**Hand-over after customer visit: 750 W AC servo motor with two flying leads**

The customer sells small servo drives online, each boxed with a matching motor, to builders of packaging and woodworking machines. They want their own motor: 50,000 a year at a works cost of €70 or less.

**Drive (exists, can't change).** Single-phase 230 V supply. It gives 4.7 A rated and 14.2 A for 2 s. From that they need 2.39 N m at 3000 rpm continuously, 7.2 N m peak and 5000 rpm at most. It reads 5 V TTL incremental signals, 2500 pulses a turn. A replacement motor must run without resetting the drive, so the index must always sit the same way to the poles. No holding brake.

**Machine side (fixed).**
- Flange 80 mm square, pilot 70 h7 x 3 mm, four M6 screws on a 90 mm circle, put in from behind.
- Shaft 19 h6, 30 mm long, ending 35 mm from the mounting face, with a 6 x 6 x 28 key and an M6 thread in its end.
- Space behind the face: 155 mm. Above the 80 mm body: 25 mm, not counting the loose leads. Mass up to 3.2 kg.

**Loads.** Belt pull of 390 N at the middle of the key, and 150 N pushing the shaft in. Bearings should last 20,000 hours.

**Surroundings.** Dust and hose spray: IP65 for the motor; the leads' plugs stay in the dry. Air up to 40 °C, no fan, bolted to a plate about 250 mm square.

**Leads.** At least 200 mm each, one for power with protective earth and one for signals. They end in latching plugs at 4.2 mm pitch, 2 x 2 and 2 x 6 ways, to suit the customer's extension cables.

**Returns.** Motors travel singly by parcel, and most returns are damaged leads. People lift the motor by them; that must not pull one out. The service bench wants to change a lead with hand tools, without touching the winding.

## Design

## What the drive and the belt ask

The drive fixes the torque per ampere: 2.39 / 4.7 = 0.51 N m/A, and the same at peak. The belt pulls 19.5 mm in front of the mounting face. With bearing centres 13.5 and 100.5 mm behind it, the front bearing carries 390 x 120 / 87 = 538 N and the rear one 148 N. Heat can leave only through the skin and the flange, so copper loss matters more than anything else in the winding.

## A stator wound from outside

I choose twelve slots and eight poles, with one short coil on each tooth. In a one-piece stator a winding needle needs a free lane in every slot, which leaves perhaps 40% copper. If the core is divided, coils can be wound on a mandrel and packed tightly: 150 turns of 0.425 mm wire put 21 mm² of copper in a 40 mm² coil side, or 53%. Four 2.5 ohm coils in parallel make 0.63 ohm a phase, so the loss is 3 x 4.7² x 0.63 = 42 W cold and about 57 W at 115 °C. At 40% it would be about 75 W.

Twelve separate teeth would also allow this, but the bore's roundness would then depend on twelve joints. I keep the teeth as one star on a closed bore, cut in one piece, and slide a yoke ring over their dovetails. The price is a 0.5 mm bridge between teeth, which leaks some flux.

The sheets are 0.5 mm electrical steel. At 200 Hz, 0.35 mm would lose less, but it needs 143 sheets a stack instead of 100; the cost aim decides. All are stamped.

Polyester film sleeves insulate the coil sides, and moulded bobbins carry the end turns. The 24 coil ends go to pins that are soldered into one ring-shaped circuit board, which replaces hand-joined wires.

## Magnets that fit the length

Ferrite magnets would be cheaper, but they have about a third of the remanence. The 50 mm stack would grow toward 150 mm, and the whole motor has 155 mm. So the rotor carries eight neodymium segments, 3.5 mm thick, bonded on a laminated core.

The rotor is 38.96 mm across in a 40 mm bore, a gap of 0.52 mm. At 5000 rpm each 15.3 g magnet pulls outward with 73 N. The 0.3 mm glass-fibre band sees 8 x 73 / (2π x 14.8 mm²) = 6.3 MPa, and such tape carries several hundred. Two aluminium rings at the stack's ends are there for balancing.

I estimate 2.5 N m at 4.7 A and 7.3 N m at 14.2 A with hot magnets. At 0.53 N m/A the back-EMF between two lines peaks at about 230 V at 5000 rpm, below the 325 V of rectified mains.

## A tube between two castings

A single die-cast pot would save a joint. Over the frame's 91 mm, one degree of draft takes 1.6 mm a side, all to be bored out of thicker walls. An extruded 6063 tube has no draft, and its four screw holes come with the section. It is sawn, bored and clamped between two A380 die-cast shields by four long M4 screws. Even with 1 kN in each, friction holds 0.15 x 4000 N x 39 mm = 23 N m against 7.2.

The corners are cut back to a 39.8 mm radius, so the 10 mm heads of the M6 mounting screws pass with 0.2 mm to spare. That leaves 1.8 mm of wall there round the stator, and 1.6 mm at a recess behind it.

## Holding a hot stator

The frame is shrunk on with 0.09 mm of grip. Aluminium outgrows steel by about 0.07 mm between 20 and 100 °C, so a hot motor has little grip left. A heavier fit would strain the thin wall. Instead a 4 x 4 x 12 key through the frame's top takes the torque, 7.2 N m / 38 mm = 190 N. A pad in the cable cover, 0.3 mm above the key, keeps it in.

## Shaft and bearings

A 6204 sits in front and a 6202 behind. The front one locates the shaft: a circlip and shoulder hold its inner ring, and a screwed plate clamps its outer ring. The rear one floats against a wave washer of about 70 N, so heat can lengthen the shaft. It is 35 mm across and passes through the stator's bore.

Front bearing load is 0.56 x 538 + 2 x 150 = 600 N. With a catalogue rating of 12.7 kN, fatigue life is (12,700 / 600)³ million turns, or 31,000 hours even at 5000 rpm.

The shaft is C45. At the circlip groove, 19 mm across, the belt bends it with at most 390 N x 26 mm = 10.1 N m, which gives 15 MPa before the notch effect. Even a notch factor of 4 makes that only 60 MPa, against about 250 MPa for C45 in reversed bending.

## An encoder with no room for a coupling

An encoder with its own shaft and a coupling adds about 20 mm. The motor is 139 mm long, so that would break the 155 mm limit. A bought hollow-shaft unit sits directly on the shaft's tail, and a slit spring-steel flexure stops its body turning while letting it follow run-out. At 5000 rpm it gives 208 kHz; it is rated for 300.

To place the index, a groove in the shaft clocks the rotor sheets, and a flat in line with it clocks the encoder. Slots in the flexure trim the rest by about 4 degrees each way.

## Leads that can be pulled and replaced

Leads soldered to the winding would be cheapest, but one torn lead would scrap the stator. Each lead therefore plugs in under its own moulded cover: power through a window in the frame, signals at the encoder. The earth core is screwed to the frame and has about three times the phase cores' slack, so it goes taut last.

A screwed gland squeezes a rubber bush onto each jacket. Rubber relaxes, so a ferrule crimped on the jacket bears on the moulded cover behind the bush. Hanging the motor by a lead means 2.72 kg x 9.81 = 27 N.

## Assembly and service

The stator is wound, joined to its board, varnished and shrunk into the frame. The rotor goes into the front shield, its bearing plate is screwed down, and the stator slides over it. Rear shield, tie screws, shaft seal and encoder follow. Direct current holds the rotor on a pole while the encoder is trimmed to its index. Then the leads are plugged in and the covers closed. To change a lead, service loosens its gland and cover; the power lead also has the earth screw. The power lead's outer plug can't pass the gland, so it is fitted to the new lead last.

## Check against the brief

- **Torque at the drive's currents:** to be tested. The estimated margin is about 5% at rated and 1% at peak, the design's thinnest. If the torque falls short, the stack must grow; 16 mm of length is free.
- **5000 rpm:** met on back-EMF, band stress and encoder frequency.
- **Encoder signals:** met, 2500 pulses, 5 V TTL. **Index position:** to be tested after trimming.
- **Flange, shaft, key and thread:** met: 80 mm square, pilot 70 h7 x 3, 90 mm circle; shaft 19 h6 x 30 ending at 35 mm, key 6 x 6 x 28, M6.
- **Space:** met, 139 mm long of 155 and 19.4 mm above the body of 25.
- **Mass:** met, 2.72 kg of 3.2. **No holding brake:** met, none is fitted.
- **Belt pull and thrust:** met, by the figures above; the thrust puts only 50 N on each of the bearing plate's three M3 screws, which hold over 1 kN.
- **20,000 hours:** met for bearing fatigue; grease life in a hot frame is to be tested. It halves for every 15 °C above about 70, so a high-temperature grease must be specified first, and its life worked out from the maker's chart.
- **40 °C air, no fan:** to be tested. I estimate 115 °C in the winding and 100 °C at the frame. That is the nitrile seals' limit, and friction makes the shaft seal's lip hotter still. That seal must change to fluororubber before release, and the O-rings and gaskets too unless the test finds a cooler frame. Hotter air means derating. The frame also burns skin at a touch, so the label carries the hot-surface sign, and the manual must tell machine builders to mount the motor out of reach or behind a guard that lets air through.
- **IP65:** to be tested. O-rings, gaskets, sealing washers, glands and a lip seal close the openings; the end plugs are unsealed, as agreed.
- **Lead length and plugs:** met; the shorter lead is about 230 mm against 200, and the latching plugs have 2 x 2 and 2 x 6 ways at 4.2 mm pitch.
- **Lifting by a lead:** to be tested, with jerks.
- **Lead change with hand tools:** met for the power lead, if the outer plug is fitted after the lead is threaded through. A loose signal lead would miss this, because its outer plug must also be potted into its back shell with hot melt. Spare signal leads therefore come made up, with outlet, gland and both plugs fitted; they cost more, but the bench then only unscrews and plugs in. The inner plug is √(8² + 4²) = 8.9 mm across its corners and passes the hood's 9.5 mm hole, so the signal lead meets it too.
- **€70 at 50,000 a year:** not costed; quotes at that volume must settle it before release. The extrusion, die castings, 0.5 mm sheet and bought encoder serve it. The rotor sheet, 31.3 + 2 x 1.5 = 34.3 mm across its nibs, can be stamped from the waste of the star's 40 mm bore. Star and yoke need 0.02 mm of play at the dovetails, which a single cut between them can't leave, so they need separate strips; that works against it, through scrap.

design.py (build123d, millimetres) builds the pieces and their assembly, and ends with product, the parts list, where each made piece names the folder of its shop programs. Its other words: bodies: what moves as one, the first standing still; joins: how the copies of a body hold; joints: a tree, each at 0 in the pose drawn; flexible: thin and springy; cables: drawn only; order: each copy with the way it comes from, and how far; show: about six seconds of the product at work; in_place: wound, tied or threaded where it sits; yearly: how many are made in a year; spec: the ratings, loads, sizes and flows of such a product; drives: what moves each axis. Part 1 of 2:

FILE: design.py
"""750 W AC servo motor: 80 mm flange, 2.39 N m at 3000 rpm, incremental encoder, two flying leads.

The shaft lies along y and points to -y; the mounting face is y = 0. Pieces that sit on the shaft's axis are built
along their own Z, which points to the rear, with Y up. A name that ends in _AT is a distance behind the mounting face, except FERRULE_AT, which is behind a nozzle's mouth.
"""
from math import cos, radians, sin, sqrt, tan

from build123d import *


PITCH = {2.5: 0.45, 3: 0.5, 4: 0.7, 6: 1.0}  # ISO coarse threads

# Body
SQUARE, SHAFT_HEIGHT, BODY_LENGTH = 80, 40, 139
SIDE_R, FLANGE_CORNER_R = 330, 4  # the two sides are bowed
CHANNEL, CHANNEL_R = 26, 39.8  # corner channels clear the heads of M6 mounting screws
FRAME_AT, REAR_SHIELD_AT, COVER_AT = 12, 103, 111
FRAME_LENGTH = REAR_SHIELD_AT - FRAME_AT
BODY_SCREW, BODY_SCREW_HOLE, LOCK_WASHER_T = (22, 35.5), 4.3, 1.2  # one of four, in a pinwheel
TIE_L, TIE_THREAD, TIE_SHANK, TIE_HEAD_D, TIE_HEAD_H, TIE_KEY, TIE_SOCKET = 109, 16, 3.55, 7, 4, 3, 2.2  # M4, ISO 4762 head
CAST_DRAFT, CORE_DRAFT, MOULD_DRAFT, ROOT_R = 1.5, 3, 1, 0.5
SCALLOP_DEPTH, SCALLOP_SLOPE = 2.2, 20  # the rear shield's sides fall away toward the fins
LEAD_IN = 0.5

# Mounting face: the usual 80 mm servo flange, 70 h7 pilot, four holes on a 90 circle
FLANGE_T, PILOT_D, PILOT_H, BOLT_CIRCLE, BOLT_HOLE, BOLT_SINK = 8, 70, 3, 90, 7, 7.8
FIELD_D, FIELD_AT, STEP_D, STEP_AT, SEAL_HUB_D = 64, 3.5, 48.5, 0.3, 36.4
RIB_W, RIB_AT, RIB_SPREAD, RIB_DRAFT, RIB_R = 2, -2.3, 20, 4, 0.8
LUG_ANGLES = (30, 150, 270)  # a pair of ribs straddles each retainer lug

# Shields, bearings and seals
FRONT_BEARING, FRONT_BEARING_AT = (20, 47, 14), 6.5  # 6204: bore, outside, width
REAR_BEARING, REAR_BEARING_AT = (15, 35, 11), 95  # 6202
BALLS, RACE_SHARE, RING_GAP, RACEWAY = 8, 0.32, 0.3, 0.5  # the inner ring's share of the radial depth
FRONT_BEARING_END = FRONT_BEARING_AT + FRONT_BEARING[2]
FRONT_HUB_END = FRONT_BEARING_END - 0.15  # the outer ring stands proud, so that the retainer clamps it
FRONT_HUB_D, FRONT_WEB_AT, TRENCH_AT, REAR_HUB_D, REAR_WEB_T = 53, 6.5, 4.8, 41, 3.5
REAR_SEAT_D, REAR_SHAFT_HOLE = 35.02, 15
SEAL_D, SEAL_W, SEAL_AT, SEAL_STOP_D, SEAL_GRIP = 32, 5, -2.5, 29.6, 0.2
RELIEF_D, RELIEF_AT = 42, 4.8
SPIGOT_L, SPIGOT_WALL, SPIGOT_PLAY = 5, 2.8, 0.04
O_RING_CORD, O_GROOVE_W, O_GROOVE_DEPTH, O_GROOVE_FROM = 1.5, 2, 1.15, 1.4
RETAINER_T, RETAINER_ID, RETAINER_OD, RETAINER_CIRCLE, RETAINER_EAR_R = 2, 41.5, 53, 56, 5
LUG_D, LUG_THREAD = 6.2, 7.5
POCKET, POCKET_D, POCKET_DEPTH = (-21.6, 35), 4.4, 9
SHIM_T, WAVE_GAP, WAVE_T, WAVE_PRELOAD, WAVE_ID, WAVE_OD = 0.3, 2, 0.4, 0.1, 28, 34.5
REAR_FLOOR_AT = REAR_BEARING_AT + REAR_BEARING[2] + SHIM_T + WAVE_GAP
CIRCLIP_T, CIRCLIP_GROOVE_D, CIRCLIP_GROOVE_W = 1.2, 19, 1.3  # DIN 471, 20 mm

# Shaft: 19 h6 end with a DIN 6885 A key and a DIN 332 D centre hole, M6
SHAFT_D, SHAFT_OUT, SHAFT_END_L = 19, 35, 30
CENTRE_SINK, CENTRE_THREAD = 9.6, 16
KEY_W, KEY_L, KEY_FROM_END, KEYWAY_DEPTH, KEY_ANGLE = 6, 28, 1.5, 3.5, -30
SHOULDER_D, CORE_SEAT_D, NECK_D, COLLAR_D, TAIL_D = 25, 22, 19, 12, 8
TAIL_L, TAIL_THREAD, TAIL_SINK = 11.5, 8, 4.5
BEARING_GRIP, CORE_GRIP, BALANCE_GRIP = 0.01, 0.03, 0.06  # interference on the diameter
# A groove clocks the magnets and a flat clocks the encoder; both lie in line with the keyway
GROOVE_W, GROOVE_FLOOR, TAIL_FLAT, TAIL_FLAT_L, CLOCK_PLAY = 5, 9.7, 3.3, 10, 0.02

# Stator core: 12 slots
STACK_AT, STACK_L, SHEET_T = 32, 50, 0.5
STACK_END, SHEETS = STACK_AT + STACK_L, round(STACK_L / SHEET_T)
STATOR_D, STATOR_GRIP, STATOR_BORE, FRAME_BORE = 76, 0.09, 40, 75
TEETH, TOOTH_W, SHOE_R, YOKE_R, BRIDGE_T, SLIT_W = 12, 6, 21.2, 33.5, 0.5, 4
DOVETAIL_NECK, DOVETAIL_H, DOVETAIL_PLAY = 5, 1.5, 0.02  # a bonded slip fit
HALF_PITCH = 180 / TEETH
# A DIN 6885 A key through the frame's top holds the stator against torque and end thrust when the shrink fit is hot
STATOR_KEY_W, STATOR_KEY_L, STATOR_KEY_AT, NOTCH_FLOOR = 4, 12, 64, 37
STATOR_KEY_LIFT = 0.3  # the shrink stretches the key's slot, so a pad in the cable cover stands this far over the key

# Winding: two bobbin ends and two film liners on each tooth
LINER_T, LINER_PLAY, LINER_YOKE_PLAY, LINER_GAP, LINER_LAP, LINER_OVERHANG = 0.2, 0.05, 0.15, 0.2, 3.5, 2.5
LINER_FROM, LINER_TO, LINER_FLANK, LINER_L = SHOE_R + LINER_PLAY, YOKE_R - LINER_YOKE_PLAY, TOOTH_W / 2 + LINER_PLAY, STACK_L + 2 * LINER_OVERHANG
SADDLE_R, BOBBIN_END_PLAY, BOBBIN_DRAFT, CHEEK_T = 0.8, 0.3, 0.5, 0.95
SADDLE_H = LINER_OVERHANG + SADDLE_R
INNER_CHEEK_W, INNER_CHEEK_H, CHEEK_W, CHEEK_H, NOSE_H = 10.4, 6, 5.2, 9, 9.4
POST_W, POST_H, POST_TO, WIRE_SLOT_W = 7.2, 6, 36.3, 1
COIL_PIN, PIN_D, PIN_L, PIN_DEPTH, PIN_HOLE = (35, 2.2), 1, 9, 3, 1.3  # radial and sideways place of a coil's two pins
WIRE_D, WRAP_H, COIL_PLAY = 0.45, 1.5, 0.12
BOARD_AT, BOARD_OD, BOARD_ID, BOARD_T = STACK_END + CHEEK_H, 73, 42, 1.6
RECESS_D, RECESS_FROM, RECESS_TO = 76.4, 88, 96.5  # in the frame's bore: 2 mm of air round the pins
PHASE_PITCH, PHASE_PLUG_W, PHASE_PLUG_T, PHASE_PLUG_L, PHASE_BARB = 3, 10, 3.4, 18, 0.4
PHASE_PADS = {"U": (-PHASE_PITCH, 26.6), "V": (0, 23.2), "W": (PHASE_PITCH, 26.6)}  # staggered, for 2.5 mm of creepage
HEADER_W, HEADER_WALL, HEADER_FROM, HEADER_FLOOR, HEADER_MOUTH = 12.4, 0.6, 22.2, 27.5, 33  # the last three are radii
CONTACT_D, CONTACT_L, CONTACT_Z = 1.8, 4, HEADER_WALL + PHASE_PLUG_T / 2

# Rotor: 8 poles
POLES, ROTOR_CORE_D, MAGNET_T, NIB_W, NIB_H, BAND_T, GLUE_LINE, MAGNET_PLAY = 8, 31.3, 3.5, 1.6, 1.5, 0.3, 0.03, 0.1
MAGNET_OD, MAGNET_L = ROTOR_CORE_D + 2 * (GLUE_LINE + MAGNET_T), STACK_L - 0.6  # the stack holds 0.25 each way, a magnet 0.1
BALANCE_D, BALANCE_T, BALANCE_EDGE = 36, 3, 0.3
BALANCE_BORE = CORE_SEAT_D + CORE_GRIP - BALANCE_GRIP

# Encoder
FLEXURE_AT, FLEXURE_T, FLEXURE_ID, FLEXURE_R = 113, 0.3, 15.5, 0.4
ARM_W, ARM_SLIT, EAR_ARM_X, EAR_ARM_L, FOOT_ARM_L, EAR_NECK, FOOT_D = 0.7, 1, 17, 20.6, 24, 4, 5.6
EAR_CIRCLE, EAR_W, EAR_SWING, ENCODER_CIRCLE, FLEXURE_ANGLE = 48, 8, 3.2, 29, 45
ENCODER_D, ENCODER_L, ENCODER_FOOT, ENCODER_HUB_D, HUB_BORE_L, HUB_L = 37, 22, 0.7, 14, 12, 15
SOCKET_W, SOCKET_T, SOCKET_FLOOR, BOARD_PLUG_H = 8, 4, 14, 5.5
COVER_PILOT_D, COVER_PILOT_ID = 47.5, 42

# Encoder cover
COVER_L = BODY_LENGTH - COVER_AT
HOOD, HOOD_R, HOOD_WALL, HOOD_DRAFT, HOOD_EDGE_R = 52, 6, 2, 2, 2  # rear face and wall
RIM, RIM_R, RIM_T, COVER_LUG_W, COVER_HOLE = 60, 8, 4, 7.4, 3.4
COVER_SCREW = (-BODY_SCREW[0], BODY_SCREW[1])  # the body screws' pinwheel, mirrored
COVER_SPAN, GATE_TONGUE = 2 * BODY_SCREW[1] + COVER_LUG_W, 30
FINS, FIN_PITCH, FIN_T, FIN_SPAN, FIN_KNEE = 5, 6.6, 3.4, 73, 12
GASKET_T, GASKET_GAP, GASKET_W = 1.5, 1.15, 3.2  # all three gaskets: 50 Shore A, squeezed by 23%

# Cable cover, on the frame's top; its own Y runs back from its front face
BOX_AT, BOX_W, BOX_L, BOX_R = 55, 38, 45, 2
SHOULDER_H, CROWN_H, CROWN_W = (17.8, 13.9), (19.3, 18.7, 15.3), 22  # front to rear
BOX_SCREW_X, BOX_SCREW_YS, BOX_SEAT_HS, BOX_RECESS_D, BOX_NOTCH_W = 14.8, (13, 38), (13.5, 11.5), 6.2, 5
BOX_WALL, COLUMN_D, BOX_HOLE, BOX_GASKET_W, SEAL_WASHER_T = 2.3, 8.6, (3.55, 3.25), 2.4, 0.5
NOZZLE_D, NOZZLE_L, NOZZLE_H, NOZZLE_ROOT_R = 16, 5.5, 9.3, 0.8
BOSS_W, WINDOW_W, WINDOW_L, WINDOW_AT = 14.6, 15.5, 5, 94.8
CORE_D, CORE_OFFSET, CORE_BEND = 1.9, 1.5, 6
EARTH_X, EARTH_AT, EARTH_ANGLE, LUG_T, TOOTHED_T, LUG_L = 12, 84.6, 165, 0.8, 0.5, 12

# Glands: lead, thread (fine, 1 mm pitch), head across flats, circle and size of the pin-spanner holes
POWER_GLAND = dict(lead=7.5, thread=12, flats=14.4, circle=11, pin=1.4)
SIGNAL_GLAND = dict(lead=5.6, thread=10, flats=12, circle=8.9, pin=1.2)
GLAND_HEAD, GLAND_GAP = 3.2, 1  # tightened to a torque, with this much travel left under the head
GLAND_STEM, GLAND_PITCH, GLAND_RELIEF, GLAND_RELIEF_DEPTH = 6.5, 1, 2, 0.65
GLAND_NOSE, BUSH_L, BUSH_SQUEEZE, BUSH_GRIP, SEAT_WALL = 1.5, 6, 0.8, 0.2, 1.8  # the plain nose squeezes the bush beyond the thread
GLAND_THREAD = GLAND_STEM + GLAND_NOSE - GLAND_GAP
GLAND_DEPTH = GLAND_THREAD + BUSH_L - BUSH_SQUEEZE
FERRULE_AT, FERRULE_L, FERRULE_WALL = GLAND_DEPTH + SEAT_WALL, 3, 1  # crimped on the jacket behind the bush's seat, it takes a pull
FERRULE_END = FERRULE_AT + 0.1 + FERRULE_L
JACKET_END = FERRULE_END + 0.4  # behind the nozzle's mouth

# Outlet of the encoder lead, on the hood; its own Y runs back from its front edge
OUTLET_AT, OUTLET_W, OUTLET_L, OUTLET_WALL, OUTLET_RISE = 117.5, 17, 19, 2.1, 45
OUTLET_CHIN, OUTLET_FACE, OUTLET_TOP_END, OUTLET_TAIL_H, OUTLET_FRONT_WALL = 5.5, 17, 13, 10.5, 4.8
OUTLET_NOZZLE_D, OUTLET_NOZZLE_L, OUTLET_HOLE, OUTLET_HOLE_Y = 13.8, FERRULE_AT - OUTLET_FRONT_WALL, 9.5, 11.5
OUTLET_SCREW_X, OUTLET_SCREW_Y, OUTLET_EAR_W, OUTLET_EAR_H, OUTLET_EAR_HOLE, OUTLET_THREAD = 11.6, OUTLET_L / 2, 6.4, 4, 2.8, 4.8

LABEL_AT, LABEL_L, LABEL_H, LABEL_T = 59, 53, 37, 0.1
PLUG_PITCH, PLUG_H, PLUG_L, PLUG_FLANGE, PLUG_STEP_L, PLUG_STEP_H = 4.2, 9.6, 24, 12, 12, 0.6
SIGNAL_PLUG_W, SIGNAL_COLUMNS = 26.4, 6
PLUG_IN_SHELL, CRIMP_DEPTH, FAN_OUT_L = 6.5, 5, 20
SHELL_L, SHELL_W, SHELL_H, BOOT_L, BOOT_D = 31.5, 29.6, 13.2, 9, (11.8, 9.4)
POWER_PLUG_XY, POWER_PLUG_HEADING, SHELL_XY, SHELL_HEADING = (-13, -48.5), -15, (-76.5, -90), -19


# ---------------------------------------------------------------- sketches and places that several pieces share

def outline(plane, *corners):
    """A face on that plane from corners (u, v) or (u, v, radius)."""
    with BuildSketch() as face:
        Polygon(*[c[:2] for c in corners], align=None)
        for u, v, radius in (c for c in corners if len(c) == 3):
            fillet(face.vertices().sort_by_distance((u, v, 0))[0], radius)
    return plane * face.sketch


def half_section(*corners):
    """A face from corners (radius, z), to be revolved about Z."""
    return outline(Plane.XZ, *corners)


def polar(radius, angle):
    return radius * cos(radians(angle)), radius * sin(radians(angle))


def lean(height, angle):
    return height * tan(radians(angle))


def drafted(sketch, height, angle):
    """An extrusion along Z whose sides lean in by that angle as they leave the sketch."""
    with BuildPart() as body:
        extrude(sketch, height, dir=(0, 0, 1))
        sides = [f for f in body.faces() if abs(f.normal_at().Z) < 0.01]
        draft(sides, Plane(sketch.center(), z_dir=(0, 0, height)), angle)
    return body.part


def pinwheel(point):
    x, y = point
    return [(x, y), (-y, x), (-x, -y), (y, -x)]


BOLT_HOLES = pinwheel(polar(BOLT_CIRCLE / 2, 45))
RETAINER_SCREWS = [polar(RETAINER_CIRCLE / 2, a) for a in LUG_ANGLES]
EAR_SCREWS = [polar(EAR_CIRCLE / 2, FLEXURE_ANGLE + a) for a in (0, 180)]
ENCODER_SCREWS = [polar(ENCODER_CIRCLE / 2, FLEXURE_ANGLE + a) for a in (90, 270)]
BOX_SEATS = [(side * BOX_SCREW_X, y, h) for y, h in zip(BOX_SCREW_YS, BOX_SEAT_HS) for side in (-1, 1)]
BOX_SCREWS = [(x, y) for x, y, _ in BOX_SEATS]
OUTLET_SCREWS = [(side * OUTLET_SCREW_X, OUTLET_SCREW_Y) for side in (-1, 1)]
TOOTH_ANGLES = [90 + HALF_PITCH + k * 360 / TEETH for k in range(TEETH)]  # a slot lies at the top
POLE_ANGLES = [KEY_ANGLE + k * 360 / POLES for k in range(POLES)]

# The hood's drafted top, in the encoder cover's coordinates, with the outlet's own axes
HOOD_TOP = Plane((0, HOOD / 2 - lean(OUTLET_AT - COVER_AT, HOOD_DRAFT), OUTLET_AT - COVER_AT), x_dir=(-1, 0, 0),
                 z_dir=(0, cos(radians(HOOD_DRAFT)), sin(radians(HOOD_DRAFT))))
# The mouths of the two nozzles, Z pointing out along the lead
BOX_MOUTH = Plane((0, -NOZZLE_L, NOZZLE_H), x_dir=(1, 0, 0), z_dir=(0, -1, 0))
OUTLET_FRONT = Plane((0, OUTLET_FACE / 2 * sin(radians(OUTLET_RISE)), OUTLET_CHIN + OUTLET_FACE / 2 * cos(radians(OUTLET_RISE))),
                     x_dir=(1, 0, 0), z_dir=(0, -cos(radians(OUTLET_RISE)), sin(radians(OUTLET_RISE))))
OUTLET_MOUTH = OUTLET_FRONT.offset(OUTLET_NOZZLE_L)


def bowed_square():
    half = SQUARE / 2
    corner = half - SIDE_R + sqrt(SIDE_R ** 2 - half ** 2)
    with BuildSketch() as face:
        with BuildLine():
            ThreePointArc((corner, -half), (half, 0), (corner, half))
            Line((corner, half), (-corner, half))
            ThreePointArc((-corner, half), (-half, 0), (-corner, -half))
            Line((-corner, -half), (corner, -half))
        make_face()
    return face.sketch


def flange_outline():
    with BuildSketch() as face:
        add(bowed_square())
        fillet(face.vertices(), FLANGE_CORNER_R)
    return face.sketch


def body_section():
    """The outline of frame and shields, with its four corner channels."""
    with BuildSketch() as face:
        add(bowed_square())
        with PolarLocations(0, 4):
            with Locations((CHANNEL, CHANNEL)):
                Rectangle(CHANNEL, CHANNEL, align=Align.MIN, mode=Mode.SUBTRACT)
        Circle(CHANNEL_R)
        fillet(face.vertices(), 1)
    return face.sketch


def spigot_corners(bore):
    """Outside of a shield's spigot from its root to its end: O-ring groove and lead-in."""
    r, groove = (bore - SPIGOT_PLAY) / 2, bore / 2 - O_GROOVE_DEPTH
    return [(r, 0), (r, O_GROOVE_FROM), (groove, O_GROOVE_FROM), (groove, O_GROOVE_FROM + O_GROOVE_W),
            (r, O_GROOVE_FROM + O_GROOVE_W), (r, SPIGOT_L - LEAD_IN), (r - LEAD_IN, SPIGOT_L)]


def tapped_hole(d, depth, pitch=None):
    """A blind tapped hole down from z = 0, drilled three pitches deeper than its thread."""
    core, drilled = (d - (pitch or PITCH[d])) / 2, depth + 3 * (pitch or PITCH[d])
    with BuildPart() as hole:
        revolve(half_section((0, 0), (d / 2, 0), (d / 2, -depth), (core, -depth), (core, -drilled), (0, -drilled - lean(core, 20))))
    return hole.part


def gland_bore(gland):
    """A nozzle's bore, down from its mouth: the thread's core, which seats the bush, and the way for the lead."""
    seat, way = (gland["thread"] - GLAND_PITCH) / 2, gland["lead"] / 2 + 0.25
    with BuildPart() as bore:
        revolve(half_section((0, 0), (seat, 0), (seat, -GLAND_DEPTH), (way, -GLAND_DEPTH), (way, -FERRULE_AT - 0.5), (0, -FERRULE_AT - 0.5)))
    return bore.part


# ---------------------------------------------------------------- housing

def make_front_shield():
    """Flange and front bearing housing; z = 0 is the mounting face."""
    pilot, field, step, hub, seal = PILOT_D / 2, FIELD_D / 2, STEP_D / 2, SEAL_HUB_D / 2, SEAL_D / 2
    seat, rim, end = FRONT_BEARING[1] / 2, STATOR_D / 2 - SPIGOT_WALL, FRAME_AT + SPIGOT_L
    with BuildPart() as shield:
        add(drafted(flange_outline(), FLANGE_T, CAST_DRAFT))
        add(drafted(body_section(), FRAME_AT, CAST_DRAFT))
        # pilot, and the spigot that enters the frame
        revolve(half_section((0, -PILOT_H), (pilot - LEAD_IN, -PILOT_H), (pilot, LEAD_IN - PILOT_H), (pilot, 0), (0, 0)))
        revolve(half_section((0, FRAME_AT), *[(r, FRAME_AT + z) for r, z in spigot_corners(STATOR_D)], (0, end)))
        # stepped field in front, cored room behind
        revolve(half_section((hub, -PILOT_H), (field, -PILOT_H), (field - 0.5, FIELD_AT, 0.8), (step + 0.3, FIELD_AT, 0.8),
                             (step, STEP_AT, 0.5), (hub + 0.3, STEP_AT, 0.8)), mode=Mode.SUBTRACT)
        revolve(half_section((0, FRONT_WEB_AT), (field, FRONT_WEB_AT), (field + 1, TRENCH_AT, 0.8), (rim - lean(end - TRENCH_AT, 2), TRENCH_AT, 0.8),
                             (rim, end), (0, end)), mode=Mode.SUBTRACT)
        # bearing hub, with three lugs for the retainer
        root = FRONT_HUB_D / 2 + lean(FRONT_HUB_END - FRONT_WEB_AT, 2)
        revolve(half_section((0, FRONT_HUB_END), (FRONT_HUB_D / 2, FRONT_HUB_END), (root, FRONT_WEB_AT, 1.5), (root + 3, FRONT_WEB_AT),
                             (root + 3, FRONT_WEB_AT - 1), (0, FRONT_WEB_AT - 1)))
        with BuildSketch(Plane.XY.offset(FRONT_HUB_END)):
            with Locations(*RETAINER_SCREWS):
                Circle(LUG_D / 2)
        extrude(amount=FRONT_WEB_AT - 0.5 - FRONT_HUB_END, taper=-CAST_DRAFT)
        # six ribs
        top, foot, low = RIB_W / 2, RIB_W / 2 + lean(FIELD_AT + 0.5 - RIB_AT, RIB_DRAFT), FIELD_AT + 0.5
        rib = outline(Plane.YZ.offset(hub - 0.5), (-foot, low), (-top, RIB_AT, RIB_R), (top, RIB_AT, RIB_R), (foot, low))
        rib = extrude(rib, field - hub + 1, dir=(1, 0, 0), mode=Mode.PRIVATE)
        add([rib.rotate(Axis.Z, a + side * RIB_SPREAD) for a in LUG_ANGLES for side in (-1, 1)])
        fillet(shield.edges(Select.NEW), ROOT_R)
        # seal bore and bearing seat
        revolve(half_section((0, -PILOT_H), (seal + 0.3, -PILOT_H), (seal, 0.3 - PILOT_H), (seal, SEAL_AT + SEAL_W), (SEAL_STOP_D / 2, SEAL_AT + SEAL_W),
                             (SEAL_STOP_D / 2, RELIEF_AT), (RELIEF_D / 2, RELIEF_AT), (RELIEF_D / 2, FRONT_BEARING_AT), (seat, FRONT_BEARING_AT),
                             (seat, FRONT_HUB_END - LEAD_IN), (seat + LEAD_IN, FRONT_HUB_END), (0, FRONT_HUB_END)), mode=Mode.SUBTRACT)
        with Locations(Plane(origin=(0, 0, 0), x_dir=(1, 0, 0), z_dir=(0, 0, -1))):
            with Locations(*BOLT_HOLES):
                CounterSinkHole(BOLT_HOLE / 2, BOLT_SINK / 2, FLANGE_T + 0.1, 90)
        with Locations(*pinwheel(BODY_SCREW)):
            Hole(4 / 2)  # M4
        with Locations(*[(x, y, FRAME_AT - POCKET_DEPTH / 2) for x, y in pinwheel(POCKET)]):  # cored pockets lighten the corners
            Cone(POCKET_D / 2 - lean(POCKET_DEPTH, CORE_DRAFT), POCKET_D / 2, POCKET_DEPTH, mode=Mode.SUBTRACT)
        with Locations(*[(x, y, FRONT_HUB_END) for x, y in RETAINER_SCREWS]):
            add(tapped_hole(3, LUG_THREAD), mode=Mode.SUBTRACT)
    return shield.part


def frame_bore():
    """Corners (radius, z) of the stator's seat with its stop, the recess, and the rear shield's seat."""
    front, rear, recess = STATOR_D / 2, FRAME_BORE / 2, RECESS_D / 2
    corners = [(front, STACK_END), (rear, STACK_END), (rear, RECESS_FROM - 2), (recess, RECESS_FROM), (recess, RECESS_TO), (rear, RECESS_TO + 1)]
    return [(front, 1), *[(r, station - FRAME_AT) for r, station in corners], (rear, FRAME_LENGTH - 1)]


def make_frame():
    """Extruded stator housing; z = 0 is its front end."""
    top = Plane((0, SQUARE / 2, -FRAME_AT), x_dir=(-1, 0, 0), z_dir=(0, 1, 0))
    with BuildPart() as frame:
        with BuildSketch():
            add(body_section())
            with Locations(*pinwheel(BODY_SCREW)):
                Circle(BODY_SCREW_HOLE / 2, mode=Mode.SUBTRACT)
        extrude(amount=FRAME_LENGTH)
        # bore, with lead-ins for the O-rings
        revolve(half_section((0, 0), (STATOR_D / 2 + 0.4, 0), *frame_bore(), (FRAME_BORE / 2 + 0.4, FRAME_LENGTH), (0, FRAME_LENGTH)), mode=Mode.SUBTRACT)
        # window for the phase plug, slot for the stator key, M3 for the cable cover, M4 for the earth lug
        with BuildSketch(top):
            with Locations((0, WINDOW_AT)):
                SlotOverall(WINDOW_W, WINDOW_L)
            with Locations((0, STATOR_KEY_AT)):
                SlotOverall(STATOR_KEY_L, STATOR_KEY_W, rotation=90)
            with Locations(*[(x, BOX_AT + y) for x, y in BOX_SCREWS]):
                Circle(3 / 2)
            with Locations((EARTH_X, EARTH_AT)):
                Circle(4 / 2)
        extrude(amount=-10, mode=Mode.SUBTRACT)
    return frame.part


def make_rear_shield():
    """Rear bearing housing and encoder carrier; z = 0 bears on the frame."""
    thick, rim, seat = COVER_AT - REAR_SHIELD_AT, FRAME_BORE / 2 - SPIGOT_WALL, REAR_SEAT_D / 2
    web, mouth, floor = thick - REAR_WEB_T, REAR_BEARING_AT - REAR_SHIELD_AT, REAR_FLOOR_AT - REAR_SHIELD_AT
    with BuildPart() as shield:
        add(drafted(body_section(), thick, CAST_DRAFT))
        revolve(half_section((0, 0), *[(r, -z) for r, z in spigot_corners(FRAME_BORE)], (0, -SPIGOT_L)))
        revolve(half_section((0, -SPIGOT_L), (rim, -SPIGOT_L), (rim - lean(web + SPIGOT_L, CORE_DRAFT), web, 1.5), (0, web)), mode=Mode.SUBTRACT)
        # bearing hub
        root = REAR_HUB_D / 2 + lean(web - mouth, 2)
        revolve(half_section((0, mouth), (REAR_HUB_D / 2, mouth), (root, web, 1.5), (root + 3, web), (root + 3, web + 1), (0, web + 1)))
        revolve(half_section((0, mouth), (seat + LEAD_IN, mouth), (seat, mouth + LEAD_IN), (seat, floor), (REAR_SHAFT_HOLE / 2, floor),
                             (REAR_SHAFT_HOLE / 2, thick), (0, thick)), mode=Mode.SUBTRACT)
        # pilot ring for the encoder cover, with two pads for the flexure
        top = FLEXURE_AT - REAR_SHIELD_AT
        revolve(half_section((COVER_PILOT_ID / 2, thick), (COVER_PILOT_D / 2, thick), (COVER_PILOT_D / 2 - 0.2, top), (COVER_PILOT_ID / 2 + 0.2, top)))
        with Locations(*[(x, y, (thick + top) / 2) for x, y in EAR_SCREWS]):
            Cone(EAR_W / 2 + 0.2, EAR_W / 2, top - thick)
        fillet([e for e in shield.edges().filter_by_position(Axis.Z, thick - 0.1, thick + 0.1) if REAR_SHAFT_HOLE < (e @ 0.5).length < CHANNEL_R - 5], ROOT_R)
        # scallops in front of the fins
        with BuildSketch(Plane.XY.offset(thick)):
            with PolarLocations(SQUARE / 2 - SCALLOP_DEPTH + thick, 2):
                RectangleRounded(2 * thick, FINS * FIN_PITCH + FIN_T, 4)
        extrude(amount=-thick, taper=SCALLOP_SLOPE, mode=Mode.SUBTRACT)
        with Locations(*pinwheel(BODY_SCREW)):
            Hole(BODY_SCREW_HOLE / 2)
        with Locations(*pinwheel(COVER_SCREW), *EAR_SCREWS):
            Hole(3 / 2)  # M3
    return shield.part


def encoder_cover_casting():
    """Finned hood over the encoder; z = 0 bears on the rear shield."""
    room = HOOD - 2 * HOOD_WALL
    with BuildPart() as cover:
        with BuildSketch():
            with GridLocations(0, FIN_PITCH, 1, FINS):
                Rectangle(FIN_SPAN, FIN_T)
        extrude(amount=COVER_L - HOOD_EDGE_R, taper=CAST_DRAFT)
        for side in (-1, 1):  # the fins slope away to the rear
            extrude(outline(Plane.XZ, (side * (FIN_SPAN / 2 + 1), FIN_KNEE - 1.5), (side * (FIN_SPAN / 2 + 1), COVER_L), (side * (room / 2 - 1), COVER_L)),
                    HOOD / 2, both=True, mode=Mode.SUBTRACT)
        with BuildSketch():
            RectangleRounded(HOOD, HOOD, HOOD_R)
        extrude(amount=COVER_L, taper=HOOD_DRAFT)
        fillet([e for e in cover.edges(Select.NEW) if e.center().Z > 1], ROOT_R)
        fillet(cover.faces().sort_by(Axis.Z)[-1].edges(), HOOD_EDGE_R)
        # rim with four lugs, a foot under the fins, and a tongue below for the gate
        with BuildSketch():
            RectangleRounded(RIM, RIM, RIM_R)
            RectangleRounded(FIN_SPAN + 1.4, FINS * FIN_PITCH, 1.5)
            RectangleRounded(GATE_TONGUE, COVER_SPAN / 2, 1.5, align=(Align.CENTER, Align.MAX))
            with PolarLocations(0, 4):
                SlotCenterPoint((COVER_SCREW[0], COVER_SCREW[1] - 5), COVER_SCREW, COVER_LUG_W)
        extrude(amount=RIM_T, taper=CAST_DRAFT)
        fillet(cover.edges(Select.NEW).filter_by_position(Axis.Z, RIM_T - 0.1, RIM_T + 0.1), ROOT_R)
        # room for the encoder, rebate for the gasket
        with BuildSketch():
            RectangleRounded(room, room, HOOD_R - HOOD_WALL)
        extrude(amount=COVER_L - HOOD_WALL, taper=HOOD_DRAFT, mode=Mode.SUBTRACT)
        fillet(cover.faces().filter_by(Plane.XY).sort_by_distance((0, 0, COVER_L - HOOD_WALL))[0].edges(), 0.8)
        with BuildSketch():
            RectangleRounded(room + 2 * GASKET_W + 1.4, room + 2 * GASKET_W + 1.4, HOOD_R - HOOD_WALL + GASKET_W + 0.7)
        extrude(amount=GASKET_GAP, taper=5, mode=Mode.SUBTRACT)
        # two ribs under the top keep the outlet's screw holes blind
        with BuildSketch(Plane.XY.offset(COVER_L - 1)):
            with Locations(*[(x, room / 2 - 3) for x, _ in OUTLET_SCREWS]):
                RectangleRounded(6.4, 7.6, 1)
        extrude(amount=-16, taper=HOOD_DRAFT)
    return cover.part


def make_encoder_cover():
    with BuildPart() as cover:
        add(encoder_cover_casting())
        with Locations(*pinwheel(COVER_SCREW)):
            Hole(COVER_HOLE / 2)
        with Locations(HOOD_TOP):
            with Locations(*OUTLET_SCREWS):
                add(tapped_hole(2.5, OUTLET_THREAD), mode=Mode.SUBTRACT)
            with Locations((0, OUTLET_HOLE_Y)):
                Hole(OUTLET_HOLE / 2, 2 * HOOD_WALL)
    return cover.part


def box_body(inset):
    """The cable cover's crowned shape; with an inset, the room inside it."""
    with BuildPart() as body:
        with BuildSketch(Plane.XY.offset(GASKET_GAP)):
            with Locations((0, BOX_L / 2)):
                RectangleRounded(BOX_W - 2 * inset, BOX_L - 2 * inset, max(BOX_R - inset, 1))
        extrude(amount=max(CROWN_H) + 1, taper=MOULD_DRAFT)
        front, middle, rear = (h - inset for h in CROWN_H)
        with BuildSketch(Plane.YZ):
            with BuildLine():
                ThreePointArc((0, front), (BOX_L / 2, middle), (BOX_L, rear))
                Polyline((BOX_L, rear), (BOX_L, 30), (0, 30), (0, front))
            make_face()
        extrude(amount=BOX_W, both=True, mode=Mode.SUBTRACT)
        front, rear = (h - inset for h in SHOULDER_H)
        for side in (-1, 1):
            extrude(outline(Plane.YZ.offset(side * (CROWN_W / 2 - inset)), (0, front), (BOX_L, rear), (BOX_L, 30), (0, 30)),
                    BOX_W, dir=(side, 0, 0), mode=Mode.SUBTRACT)
    return body.part


def screw_slots(width, screws=BOX_SCREWS):
    """Round-ended shapes from the cable cover's screws out through its sides."""
    with BuildSketch() as slots:
        for x, y in screws:
            SlotCenterPoint((1.5 * x, y), (x, y), width)
    return slots.sketch


def box_columns(width):
    """The rear two fill the cable cover's corners."""
    with BuildSketch() as columns:
        add(screw_slots(width))
        for x, y in BOX_SCREWS[2:]:
            with Locations((x, y)):
                Rectangle(width, BOX_L - y, align=(Align.CENTER, Align.MIN))
    return columns.sketch


def bush_boss():
    """Hangs from the cable cover's roof behind the nozzle; the ferrule bears on its end, and the pad under it keeps the stator key in."""
    half, top, low, end = BOSS_W / 2, max(CROWN_H), NOZZLE_H - BOSS_W / 2, FERRULE_AT - NOZZLE_L
    flare = lean(top - low, MOULD_DRAFT)
    pad, sole = STATOR_KEY_W / 2, NOTCH_FLOOR + STATOR_KEY_W + STATOR_KEY_LIFT - SQUARE / 2
    root = pad + lean(NOZZLE_H - sole, CORE_DRAFT)
    with BuildPart() as boss:
        extrude(outline(Plane.XZ, (-half - flare, top), (-half, low, half - 0.5), (half, low, half - 0.5), (half + flare, top)), end + 1, dir=(0, 1, 0))
        extrude(outline(Plane.XZ, (-root, NOZZLE_H), (-pad, sole), (pad, sole), (root, NOZZLE_H)), end + 1, dir=(0, 1, 0))
        split(bisect_by=Plane((0, end, NOZZLE_H + BOSS_W / 3), z_dir=(0, 1, -lean(1, MOULD_DRAFT / 2))), keep=Keep.BOTTOM)
    return boss.part


def box_room():
    """The cable cover's inside, between the four screw columns and round the boss that holds the bush."""
    with BuildPart() as room:
        add(box_body(BOX_WALL))
        extrude(box_columns(COLUMN_D), max(CROWN_H), taper=-MOULD_DRAFT / 2, mode=Mode.SUBTRACT)
        add(bush_boss(), mode=Mode.SUBTRACT)
    return room.part


def nozzle():
    """Down from its mouth, with a blend into the cable cover's front."""
    root, flare, face = NOZZLE_D / 2, NOZZLE_D / 2 + NOZZLE_ROOT_R, -NOZZLE_L - 0.3
    with BuildPart() as round_boss:
        revolve(half_section((0, 0), (root - lean(NOZZLE_L, MOULD_DRAFT), 0, 0.3), (root, face + 0.4, NOZZLE_ROOT_R), (flare, face), (flare, face - 1), (0, face - 1)))
    return round_boss.part


def cable_cover_moulding():
    """Junction box of the power lead; z = 0 is the frame's top."""
    with BuildPart() as cover:
        add(box_body(0))
        add(box_room(), mode=Mode.SUBTRACT)
        with Locations(BOX_MOUTH):
            add(nozzle())
        split(bisect_by=Plane.XY.offset(GASKET_GAP))
        with BuildSketch():  # the columns stand on the frame: they locate the gasket and limit its squeeze
            add(box_columns(COLUMN_D))
            with Locations((0, BOX_L / 2)):
                Rectangle(BOX_W - 2 * BOX_GASKET_W - 0.4, BOX_L - 2 * BOX_GASKET_W - 0.4, mode=Mode.INTERSECT)
            add(screw_slots(BOX_HOLE[0] + 0.1), mode=Mode.SUBTRACT)
        extrude(amount=GASKET_GAP)
        with Locations(BOX_MOUTH):
            add(gland_bore(POWER_GLAND), mode=Mode.SUBTRACT)
        # screw recesses, open to the sides
        for x, y, seat in BOX_SEATS:
            with BuildSketch(Plane.XY.offset(seat)):
                with Locations((x, y)):
                    Circle(BOX_RECESS_D / 2)
                add(screw_slots(BOX_NOTCH_W, [(x, y)]))
            extrude(amount=10, taper=-MOULD_DRAFT, mode=Mode.SUBTRACT)
            with Locations((x, y, seat / 2)):
                Cone(BOX_HOLE[0] / 2, BOX_HOLE[1] / 2, seat, mode=Mode.SUBTRACT)
    return cover.part


def make_cable_cover():
    with BuildPart() as cover:
        add(cable_cover_moulding())
        with BuildSketch(BOX_MOUTH):
            Circle(POWER_GLAND["thread"] / 2)
        extrude(amount=-GLAND_THREAD, mode=Mode.SUBTRACT)
    return cover.part


def outlet_body(wall, front_wall):
    """The lead outlet's gabled shape; with walls, the room inside it."""
    ridge = OUTLET_FRONT.from_local_coords((0, OUTLET_FACE / 2, 0)).Z
    back = Plane((0, OUTLET_TOP_END, ridge), z_dir=(0, ridge - OUTLET_TAIL_H, OUTLET_L - OUTLET_TOP_END))
    with BuildPart() as body:
        with BuildSketch(Plane.XY.offset(GASKET_GAP)):
            with Locations((0, (OUTLET_L - wall) / 2)):
                RectangleRounded(OUTLET_W - 2 * wall, OUTLET_L - wall, 1)
        extrude(amount=ridge - GASKET_GAP - wall, taper=MOULD_DRAFT)
        split(bisect_by=OUTLET_FRONT.offset(-front_wall).rotated((-MOULD_DRAFT if wall else 0, 0, 0)), keep=Keep.BOTTOM)
        split(bisect_by=back.offset(-wall), keep=Keep.BOTTOM)
    return body.part


def lead_outlet_moulding():
    """Turns the encoder lead forward and up; z = 0 is the hood's top."""
    with BuildPart() as outlet:
        with BuildSketch():
            with Locations((0, OUTLET_SCREW_Y)):
                SlotCenterToCenter(2 * OUTLET_SCREW_X, OUTLET_EAR_W)
        extrude(amount=OUTLET_EAR_H, taper=MOULD_DRAFT)
        Box(OUTLET_W + 0.4, 3 * OUTLET_L, 2 * GASKET_GAP, mode=Mode.SUBTRACT)  # the ears limit the gasket's squeeze
        add(outlet_body(0, 0))
        add(outlet_body(OUTLET_WALL, OUTLET_FRONT_WALL), mode=Mode.SUBTRACT)
        with BuildSketch(OUTLET_FRONT):
            Circle(OUTLET_NOZZLE_D / 2)
        extrude(amount=OUTLET_NOZZLE_L, taper=MOULD_DRAFT)
        with Locations(OUTLET_MOUTH):
            add(gland_bore(SIGNAL_GLAND), mode=Mode.SUBTRACT)
    return outlet.part


def make_lead_outlet():
    with BuildPart() as outlet:
        add(lead_outlet_moulding())
        with BuildSketch(OUTLET_MOUTH):
            Circle(SIGNAL_GLAND["thread"] / 2)
        extrude(amount=-GLAND_THREAD, mode=Mode.SUBTRACT)
        with Locations(*OUTLET_SCREWS):
            Hole(OUTLET_EAR_HOLE / 2)
    return outlet.part


def gland_moulding(gland):
    """Hollow screw that squeezes a bush onto its lead; z = 0 is the underside of its head."""
    with BuildPart() as screw:
        with BuildSketch():
            RegularPolygon(gland["flats"] / 2, 8, major_radius=False, rotation=22.5)
        extrude(amount=GLAND_HEAD, taper=2)
        chamfer(screw.edges().group_by(Axis.Z)[-1], 0.3)
        r, tip = gland["thread"] / 2, -GLAND_STEM - GLAND_NOSE
        revolve(half_section((0, 0), (r, 0), (r, 0.6 - GLAND_STEM), (r - 0.6, -GLAND_STEM), (r - 0.65, tip), (0, tip)))
        with BuildSketch(Plane.XY.offset(GLAND_HEAD)):
            Circle(gland["lead"] / 2 + 0.1)
        extrude(amount=tip - GLAND_HEAD, taper=-MOULD_DRAFT / 2, mode=Mode.SUBTRACT)
        with Locations((0, 0, GLAND_HEAD)):
            with PolarLocations(gland["circle"] / 2, 8, 22.5):
                Hole(gland["pin"] / 2, 1.8)
    return screw.part


def gland_screw(gland):
    with BuildPart() as screw:
        add(gland_moulding(gland))
        with Locations((0, 0, -GLAND_RELIEF)):
            add(ring(gland["thread"] - 2 * GLAND_RELIEF_DEPTH, gland["flats"], GLAND_RELIEF), mode=Mode.SUBTRACT)
    return screw.part


def make_power_gland():
    return gland_screw(POWER_GLAND)


def make_signal_gland():
    return gland_screw(SIGNAL_GLAND)


def ring(inside, outside, height):
    with BuildPart() as plain:
        with BuildSketch():
            Circle(outside / 2)
            Circle(inside / 2, mode=Mode.SUBTRACT)
        extrude(amount=height)
    return plain.part


def make_power_bush():
    return ring(POWER_GLAND["lead"] - BUSH_GRIP, POWER_GLAND["thread"] - GLAND_PITCH, BUSH_L)


def make_signal_bush():
    return ring(SIGNAL_GLAND["lead"] - BUSH_GRIP, SIGNAL_GLAND["thread"] - GLAND_PITCH, BUSH_L)


def make_cable_cover_gasket():
    """Runs outside the four screws, whose holes go through the frame."""
    with BuildPart() as gasket:
        with BuildSketch():
            with Locations((0, BOX_L / 2)):
                RectangleRounded(BOX_W, BOX_L, BOX_R)
                RectangleRounded(BOX_W - 2 * BOX_GASKET_W, BOX_L - 2 * BOX_GASKET_W, 0.5, mode=Mode.SUBTRACT)
        extrude(amount=GASKET_T)
    return gasket.part


def make_encoder_cover_gasket():
    inside, corner = HOOD - 2 * HOOD_WALL + 0.4, HOOD_R - HOOD_WALL + 0.2
    with BuildPart() as gasket:
        with BuildSketch():
            RectangleRounded(inside + 2 * GASKET_W, inside + 2 * GASKET_W, corner + GASKET_W)
            RectangleRounded(inside, inside, corner, mode=Mode.SUBTRACT)
        extrude(amount=GASKET_T)
    return gasket.part


def make_outlet_gasket():
    """Its notches locate it on the outlet's ears."""
    with BuildPart() as gasket:
        with BuildSketch():
            with Locations((0, OUTLET_L / 2)):
                RectangleRounded(OUTLET_W + GASKET_W, OUTLET_L, 1)
                RectangleRounded(OUTLET_W - 2 * GASKET_W, OUTLET_L - 2 * GASKET_W, 2, mode=Mode.SUBTRACT)
                with GridLocations(OUTLET_W + GASKET_W, 0, 2, 1):
                    Rectangle(GASKET_W, OUTLET_EAR_W + 0.2, mode=Mode.SUBTRACT)
        extrude(amount=GASKET_T)
    return gasket.part


def make_body_screw():
    """M4 tie bolt with a rolled thread; z = 0 is the underside of its head."""
    shank, head, thread_end = TIE_SHANK / 2, TIE_HEAD_D / 2, TIE_THREAD - TIE_L
    with BuildPart() as screw:
        revolve(half_section((0, -TIE_L), (4 / 2, -TIE_L), (4 / 2, thread_end), (shank, thread_end), (shank, 0), (head, 0),
                             (head, TIE_HEAD_H - 0.4), (head - 0.4, TIE_HEAD_H), (0, TIE_HEAD_H)))
        with BuildSketch(Plane.XY.offset(TIE_HEAD_H)):
            RegularPolygon(TIE_KEY / 2, 6, major_radius=False)
        extrude(amount=-TIE_SOCKET, mode=Mode.SUBTRACT)
    return screw.part


def make_bearing_retainer():
    with BuildPart() as retainer:
        with BuildSketch() as plate:
            Circle(RETAINER_OD / 2)
            with Locations(*RETAINER_SCREWS):
                Circle(RETAINER_EAR_R)
            fillet([v for v in plate.vertices() if abs(Vector(v).length - RETAINER_OD / 2) < 0.01 and abs(v.Y) > 0.01], 3)
            Circle(RETAINER_ID / 2, mode=Mode.SUBTRACT)
            with Locations(*RETAINER_SCREWS):
                Circle(COVER_HOLE / 2, mode=Mode.SUBTRACT)
        extrude(amount=RETAINER_T)
    return retainer.part


def make_encoder_flexure():
    """Holds the encoder's body against turning and lets it float: the ears' arms bend along X, the feet's arms along Y,
    and torque runs along all of them. The slots trim its phase by 4 degrees each way."""
    foot, ear = ENCODER_CIRCLE / 2, EAR_CIRCLE / 2
    window = FOOT_D / 2 + ARM_SLIT - ARM_W / 2
    with BuildPart() as flexure:
        with BuildSketch() as plate:
            Rectangle(2 * EAR_ARM_X + ARM_W, 2 * foot + ARM_W)
            chamfer(plate.vertices(), window)
            # the windows leave the arms
            with PolarLocations(foot - (ARM_W + window) / 2, 2, 90):
                Rectangle(window, FOOT_ARM_L, mode=Mode.SUBTRACT)
            with PolarLocations(EAR_ARM_X - (ARM_W + ARM_SLIT) / 2, 2):
                Rectangle(ARM_SLIT, EAR_ARM_L, mode=Mode.SUBTRACT)
            with PolarLocations(foot, 2, 90):
                Circle(FOOT_D / 2)
            with PolarLocations((EAR_ARM_X + ear) / 2, 2):
                Rectangle(ear - EAR_ARM_X, EAR_NECK)
            fillet([v for v in plate.vertices() if abs(v.X) < ear - EAR_W / 2], FLEXURE_R)
            with PolarLocations(ear, 2):
                SlotCenterToCenter(EAR_SWING, EAR_W, rotation=90)
                SlotCenterToCenter(EAR_SWING, 3.3, rotation=90, mode=Mode.SUBTRACT)
            Circle(FLEXURE_ID / 2, mode=Mode.SUBTRACT)
            with PolarLocations(foot, 2, 90):
                Circle(2.7 / 2, mode=Mode.SUBTRACT)
        extrude(amount=FLEXURE_T)
    return flexure.part


# ---------------------------------------------------------------- stator

def dovetail(play):
    """A tooth's end, which is no wider than the tooth: the wound coil passes over it."""
    neck, wide, tip = DOVETAIL_NECK / 2 + play, TOOTH_W / 2 + play, YOKE_R + DOVETAIL_H + play
    return outline(Plane.XY, (YOKE_R - 1, -neck), (YOKE_R, -neck), (tip, -wide, 0.3), (tip, wide, 0.3), (YOKE_R, neck), (YOKE_R - 1, neck))


def make_tooth_lamination():
    """Twelve teeth on a thin closed bore; the wound coils slide on from outside."""
    with BuildPart() as sheet:
        with BuildSketch():
            RegularPolygon(SHOE_R, TEETH, major_radius=False)
            with PolarLocations(STATOR_BORE / 2 + BRIDGE_T + 2, TEETH):
                RectangleRounded(4, SLIT_W, 0.4, mode=Mode.SUBTRACT)
            with PolarLocations(0, TEETH, HALF_PITCH):
                with Locations((YOKE_R - DOVETAIL_PLAY, 0)):
                    Rectangle(YOKE_R - SHOE_R + 0.5, TOOTH_W, align=(Align.MAX, Align.CENTER))
                add(dovetail(0))
            Circle(STATOR_BORE / 2, mode=Mode.SUBTRACT)
        extrude(amount=SHEET_T)
    return sheet.part


def make_yoke_lamination():
    """The notch in its rim takes the stator key."""
    with BuildPart() as sheet:
        with BuildSketch():
            Circle((STATOR_D + STATOR_GRIP) / 2)
            RegularPolygon(YOKE_R, TEETH, major_radius=False, mode=Mode.SUBTRACT)
            with PolarLocations(0, TEETH, HALF_PITCH):
                add(dovetail(DOVETAIL_PLAY), mode=Mode.SUBTRACT)
            with Locations((0, NOTCH_FLOOR)):
                RectangleRounded(STATOR_KEY_W + 4 * CLOCK_PLAY, STATOR_KEY_W, 0.25, align=(Align.CENTER, Align.MIN), mode=Mode.SUBTRACT)
        extrude(amount=SHEET_T)
    return sheet.part


# On one tooth, X is the radius from the motor's axis
COIL_FROM, COIL_TO, COIL_FLANK = LINER_FROM + LINER_T, LINER_TO - LINER_T, LINER_FLANK + LINER_T
# How far the outer faces of the liner's two flaps, and the coil, stay from the middle of the slot
SHORT_FLAP = LINER_GAP / 2
LONG_FLAP = SHORT_FLAP + LINER_T + 0.02
COIL_SIDE = LONG_FLAP + LINER_T


def slot_side(x, offset):
    """A point that far inside the half slot, measured from the slot's middle."""
    return x, lean(x, HALF_PITCH) - offset / cos(radians(HALF_PITCH))


def liner_corners(inset):
    """The liner's outer face, or one that far inside it: short flap, shoe, tooth, yoke, long flap."""
    near, far, flank = LINER_FROM + inset, LINER_TO - inset, LINER_FLANK + inset
    shift = inset * sin(radians(HALF_PITCH))
    return [slot_side(LINER_FROM + LINER_LAP + shift, SHORT_FLAP + inset), slot_side(near, SHORT_FLAP + inset), (near, flank), (far, flank),
            slot_side(far, LONG_FLAP + inset), slot_side(COIL_FROM + 2 * LINER_T + shift, LONG_FLAP + inset)]

def make_slot_liner():
    """Creased film that closes one side of a coil off from tooth, yoke and the next phase; z = 0 is the middle of the stack.
    Its flaps are folded over each other after winding."""
    outer, inner = ([corners[0], *[(*c, radius) for c in corners[1:-1]], corners[-1]]
                    for corners, radius in ((liner_corners(0), 2 * LINER_T), (liner_corners(LINER_T), LINER_T)))
    with BuildPart() as liner:
        extrude(outline(Plane.XY, *outer, *inner[::-1]), LINER_L / 2, both=True)
    return liner.part


def upright(x_from, x_to, width, floor, top):
    """A drafted wall or block of a bobbin end."""
    with BuildPart() as wall:
        with BuildSketch(Plane.XY.offset(floor)):
            with Locations(((x_from + x_to) / 2, 0)):
                Rectangle(x_to - x_from, width)
        extrude(amount=top - floor, taper=BOBBIN_DRAFT)
    return wall.part


def bobbin_end(floor):
    """The saddle that carries the end turns between the two liners, and the inner cheek; z = 0 is the stack's end."""
    with BuildPart() as end:
        add(upright(LINER_FROM - CHEEK_T / 2, LINER_TO + LINER_YOKE_PLAY / 2, 2 * LINER_FLANK, floor, SADDLE_H))
        fillet(end.edges().group_by(Axis.Z)[-1].filter_by(Axis.X), SADDLE_R)
        add(upright(LINER_FROM - CHEEK_T, LINER_FROM, INNER_CHEEK_W, floor, INNER_CHEEK_H))
    return end.part


def make_front_bobbin():
    """Its outer cheek is a tapered nose that leads the yoke's slot onto the dovetail."""
    with BuildPart() as bobbin:
        add(upright(COIL_TO, YOKE_R + DOVETAIL_H - DOVETAIL_PLAY, DOVETAIL_NECK - 2 * DOVETAIL_PLAY, BOBBIN_END_PLAY, NOSE_H))
        chamfer(bobbin.edges().group_by(Axis.Z)[-1].sort_by(Axis.X)[1:], 1.5 * LEAD_IN)
        add(bobbin_end(BOBBIN_END_PLAY))
    return bobbin.part


def make_bobbin():
    """The lead end. Its post is moulded round two pins and stops the yoke flush with the teeth; its cheek carries the connection ring.
    The start of the coil enters through the slot, under all turns."""
    with BuildPart() as bobbin:
        add(bobbin_end(0))
        add(upright(COIL_TO, COIL_TO + CHEEK_T, CHEEK_W, 0, CHEEK_H))
        add(upright(LINER_TO, POST_TO, POST_W, 0, POST_H))
        with BuildSketch(Plane.XY.offset(SADDLE_H)):
            with Locations((POST_TO, 0)):
                Rectangle(2 * (POST_TO - COIL_TO) + 1, WIRE_SLOT_W)
        extrude(amount=CHEEK_H, taper=-BOBBIN_DRAFT, mode=Mode.SUBTRACT)
        add(bobbin_pins(), mode=Mode.SUBTRACT)
    return bobbin.part


def bobbin_pins():
    return [Pos(*pin, POST_H - PIN_DEPTH) * make_terminal_pin() for pin in coil_pins(0)]


def coil_pins(angle):
    """Where the start and the finish of the coil on that tooth meet the connection ring."""
    return [tuple(Vector(COIL_PIN[0], side * COIL_PIN[1]).rotate(Axis.Z, angle))[:2] for side in (-1, 1)]


def make_coil():
    """150 turns in layers, with both ends wrapped round their pins; z = 0 is the middle of the stack. One solid"""
    near, far, length = COIL_FROM + COIL_PLAY, COIL_TO - COIL_PLAY, STACK_L + 2 * SADDLE_H
    (x, y), saddle, post = COIL_PIN, length / 2 + WIRE_D, STACK_L / 2 + POST_H + WIRE_D
    start = [(far - 1, 0, saddle), (x, 0, saddle), (x, 0, post), (x, PIN_D / 2 + WIRE_D / 4 - y, post)]
    finish = [(far - 1, CHEEK_W / 2 + 0.6 * WIRE_D, post + WIRE_D), (x, CHEEK_W / 2 + 0.6 * WIRE_D, post + WIRE_D)]
    with BuildPart() as coil:
        for radius in (near, far):
            build = slot_side(radius, COIL_SIDE)[1] - COIL_FLANK
            with BuildSketch(Plane.YZ.offset(radius)):
                RectangleRounded(2 * (COIL_FLANK + build), length + 2 * build, SADDLE_R + build)
        loft(ruled=True)
        with BuildSketch(Plane.YZ.offset(near)):
            RectangleRounded(2 * COIL_FLANK, length, SADDLE_R)
        extrude(amount=far - near, mode=Mode.SUBTRACT)
        for way in (start, finish):
            with BuildLine() as wire:
                FilletPolyline(*way, radius=WIRE_D) if len(way) > 2 else Line(*way)
            with BuildSketch(Plane.YZ.offset(far - 1)):
                with Locations(way[0][1:]):
                    Circle(WIRE_D / 2)
            sweep(path=wire.line)
        with Locations(*[(*pin, STACK_L / 2 + POST_H + COIL_PLAY) for pin in coil_pins(0)]):
            add(ring(PIN_D, PIN_D + 2 * WIRE_D, WRAP_H))
    return coil.part


def make_terminal_pin():
    with BuildPart() as pin:
        r, tip = PIN_D / 2, PIN_D / 5
        revolve(half_section((0, 0), (tip, 0), (r, LEAD_IN), (r, PIN_L - LEAD_IN), (tip, PIN_L), (0, PIN_L)))
    return pin.part


def make_connection_ring():
    with BuildPart() as board:
        with BuildSketch():
            Circle(BOARD_OD / 2)
            Circle(BOARD_ID / 2, mode=Mode.SUBTRACT)
            with Locations(*[pin for angle in TOOTH_ANGLES for pin in coil_pins(angle)], *PHASE_PADS.values()):
                Circle(PIN_HOLE / 2, mode=Mode.SUBTRACT)
        extrude(amount=BOARD_T)
    return board.part


def phase_plug_section(play):
    """Two cut corners key the phase plug. It enters along -Y; z = 0 is the connection ring's rear face."""
    half, low, high, cut = PHASE_PLUG_W / 2 + play, HEADER_WALL - play, HEADER_WALL + PHASE_PLUG_T + play, 0.8
    return outline(Plane.XZ.offset(-HEADER_FLOOR), (-half, high), (-half, low + cut), (cut - half, low), (half - cut, low), (half, low + cut), (half, high))


def make_socket_pin(phase):
    """Bent from the connection ring toward the plug; x = 0 is its own plane."""
    radius, tail = PHASE_PADS[phase][1], -BOARD_T - 0.8
    with BuildPart() as pin:
        with BuildLine(Plane.YZ) as way:
            FilletPolyline((radius, tail), (radius, CONTACT_Z), (HEADER_FLOOR + CONTACT_L, CONTACT_Z), radius=0.7 * PIN_D)
        with BuildSketch(Plane.XY.offset(tail)):
            with Locations((0, radius)):
                Circle(PIN_D / 2)
        sweep(path=way.line)
    return pin.part


def make_plug_contact():
    """Crimp contact; z = 0 is the mouth that takes the socket's pin."""
    with BuildPart() as contact:
        revolve(half_section((PIN_D / 2 + 0.2, 0), (CONTACT_D / 2, 0), (CONTACT_D / 2, PHASE_PLUG_L - CRIMP_DEPTH), (0, PHASE_PLUG_L - CRIMP_DEPTH),
                             (0, CONTACT_L + 1), (PIN_D / 2, CONTACT_L + 1), (PIN_D / 2, LEAD_IN)))
    return contact.part


def make_phase_socket():
    """Right-angle header, whose mouth faces the frame's window."""
    with BuildPart() as socket:
        with Locations((0, HEADER_FROM, 0)):
            Box(HEADER_W, HEADER_MOUTH - HEADER_FROM, PHASE_PLUG_T + 2 * HEADER_WALL, align=(Align.CENTER, Align.MIN, Align.MIN))
        extrude(phase_plug_section(0.05), HEADER_MOUTH - HEADER_FLOOR, dir=(0, 1, 0), mode=Mode.SUBTRACT)
        with Locations((0, HEADER_MOUTH - 3, PHASE_PLUG_T + 2 * HEADER_WALL)):  # the catch's eye
            Box(3.4, 2.2, 3 * HEADER_WALL, mode=Mode.SUBTRACT)
        add([Pos(x, 0) * make_socket_pin(phase) for phase, (x, _) in PHASE_PADS.items()], mode=Mode.SUBTRACT)
    return socket.part


def make_phase_plug():
    """Ends the power lead's three phase cores; it stands out of the frame far enough for a finger's grip."""
    back, eye = HEADER_WALL + PHASE_PLUG_T, HEADER_MOUTH - 3
    with BuildPart() as plug:
        extrude(phase_plug_section(0), PHASE_PLUG_L, dir=(0, 1, 0))
        chamfer(plug.edges().group_by(Axis.Y)[0], 0.4)
        extrude(outline(Plane.YZ, (eye - 1, back), (eye + 0.4, back + PHASE_BARB), (eye + 0.8, back + PHASE_BARB), (eye + 1, back)), 1.5, both=True)
        for d, depth in ((CONTACT_D, PHASE_PLUG_L), (CORE_D + 0.3, CRIMP_DEPTH)):
            with BuildSketch(Plane.XZ.offset(-HEADER_FLOOR - PHASE_PLUG_L)):
                with Locations(*[(x, CONTACT_Z) for x, _ in PHASE_PADS.values()]):
                    Circle(d / 2)
            extrude(amount=depth, mode=Mode.SUBTRACT)
    return plug.part


# ---------------------------------------------------------------- rotor

# The shaft's steps from the output end: diameter, and where the step ends
SHAFT_STEPS = [(SHAFT_D, SHAFT_END_L - SHAFT_OUT), (FRONT_BEARING[0] + BEARING_GRIP, FRONT_BEARING_END), (SHOULDER_D, STACK_AT - BALANCE_T),
               (CORE_SEAT_D + CORE_GRIP, STACK_END + BALANCE_T + 1), (NECK_D, REAR_BEARING_AT),
               (REAR_BEARING[0] + BEARING_GRIP, REAR_BEARING_AT + REAR_BEARING[2] + LEAD_IN), (COLLAR_D, FLEXURE_AT), (TAIL_D, FLEXURE_AT + TAIL_L)]
KEY_AT = KEY_FROM_END + KEY_L / 2 - SHAFT_OUT
GROOVE_FROM, GROOVE_TO = STACK_AT - GROOVE_W / 2, SHAFT_STEPS[3][1] + GROOVE_W / 2  # it runs out over the neck


def shaft_corners():
    """The shaft's outline (radius, z), with a lead-in wherever something is pushed on."""
    corners, start = [], -SHAFT_OUT
    for d, end in SHAFT_STEPS:
        r = d / 2
        corners += [(r - LEAD_IN, start), (r, start + LEAD_IN)] if start < FRONT_BEARING_END else [(r, start)]
        corners += [(r, end - LEAD_IN), (r - LEAD_IN, end)] if end > STACK_AT else [(r, end)]
        start = end
    return corners[:3] + corners[4:]  # the seal's lead-in starts on the output end itself
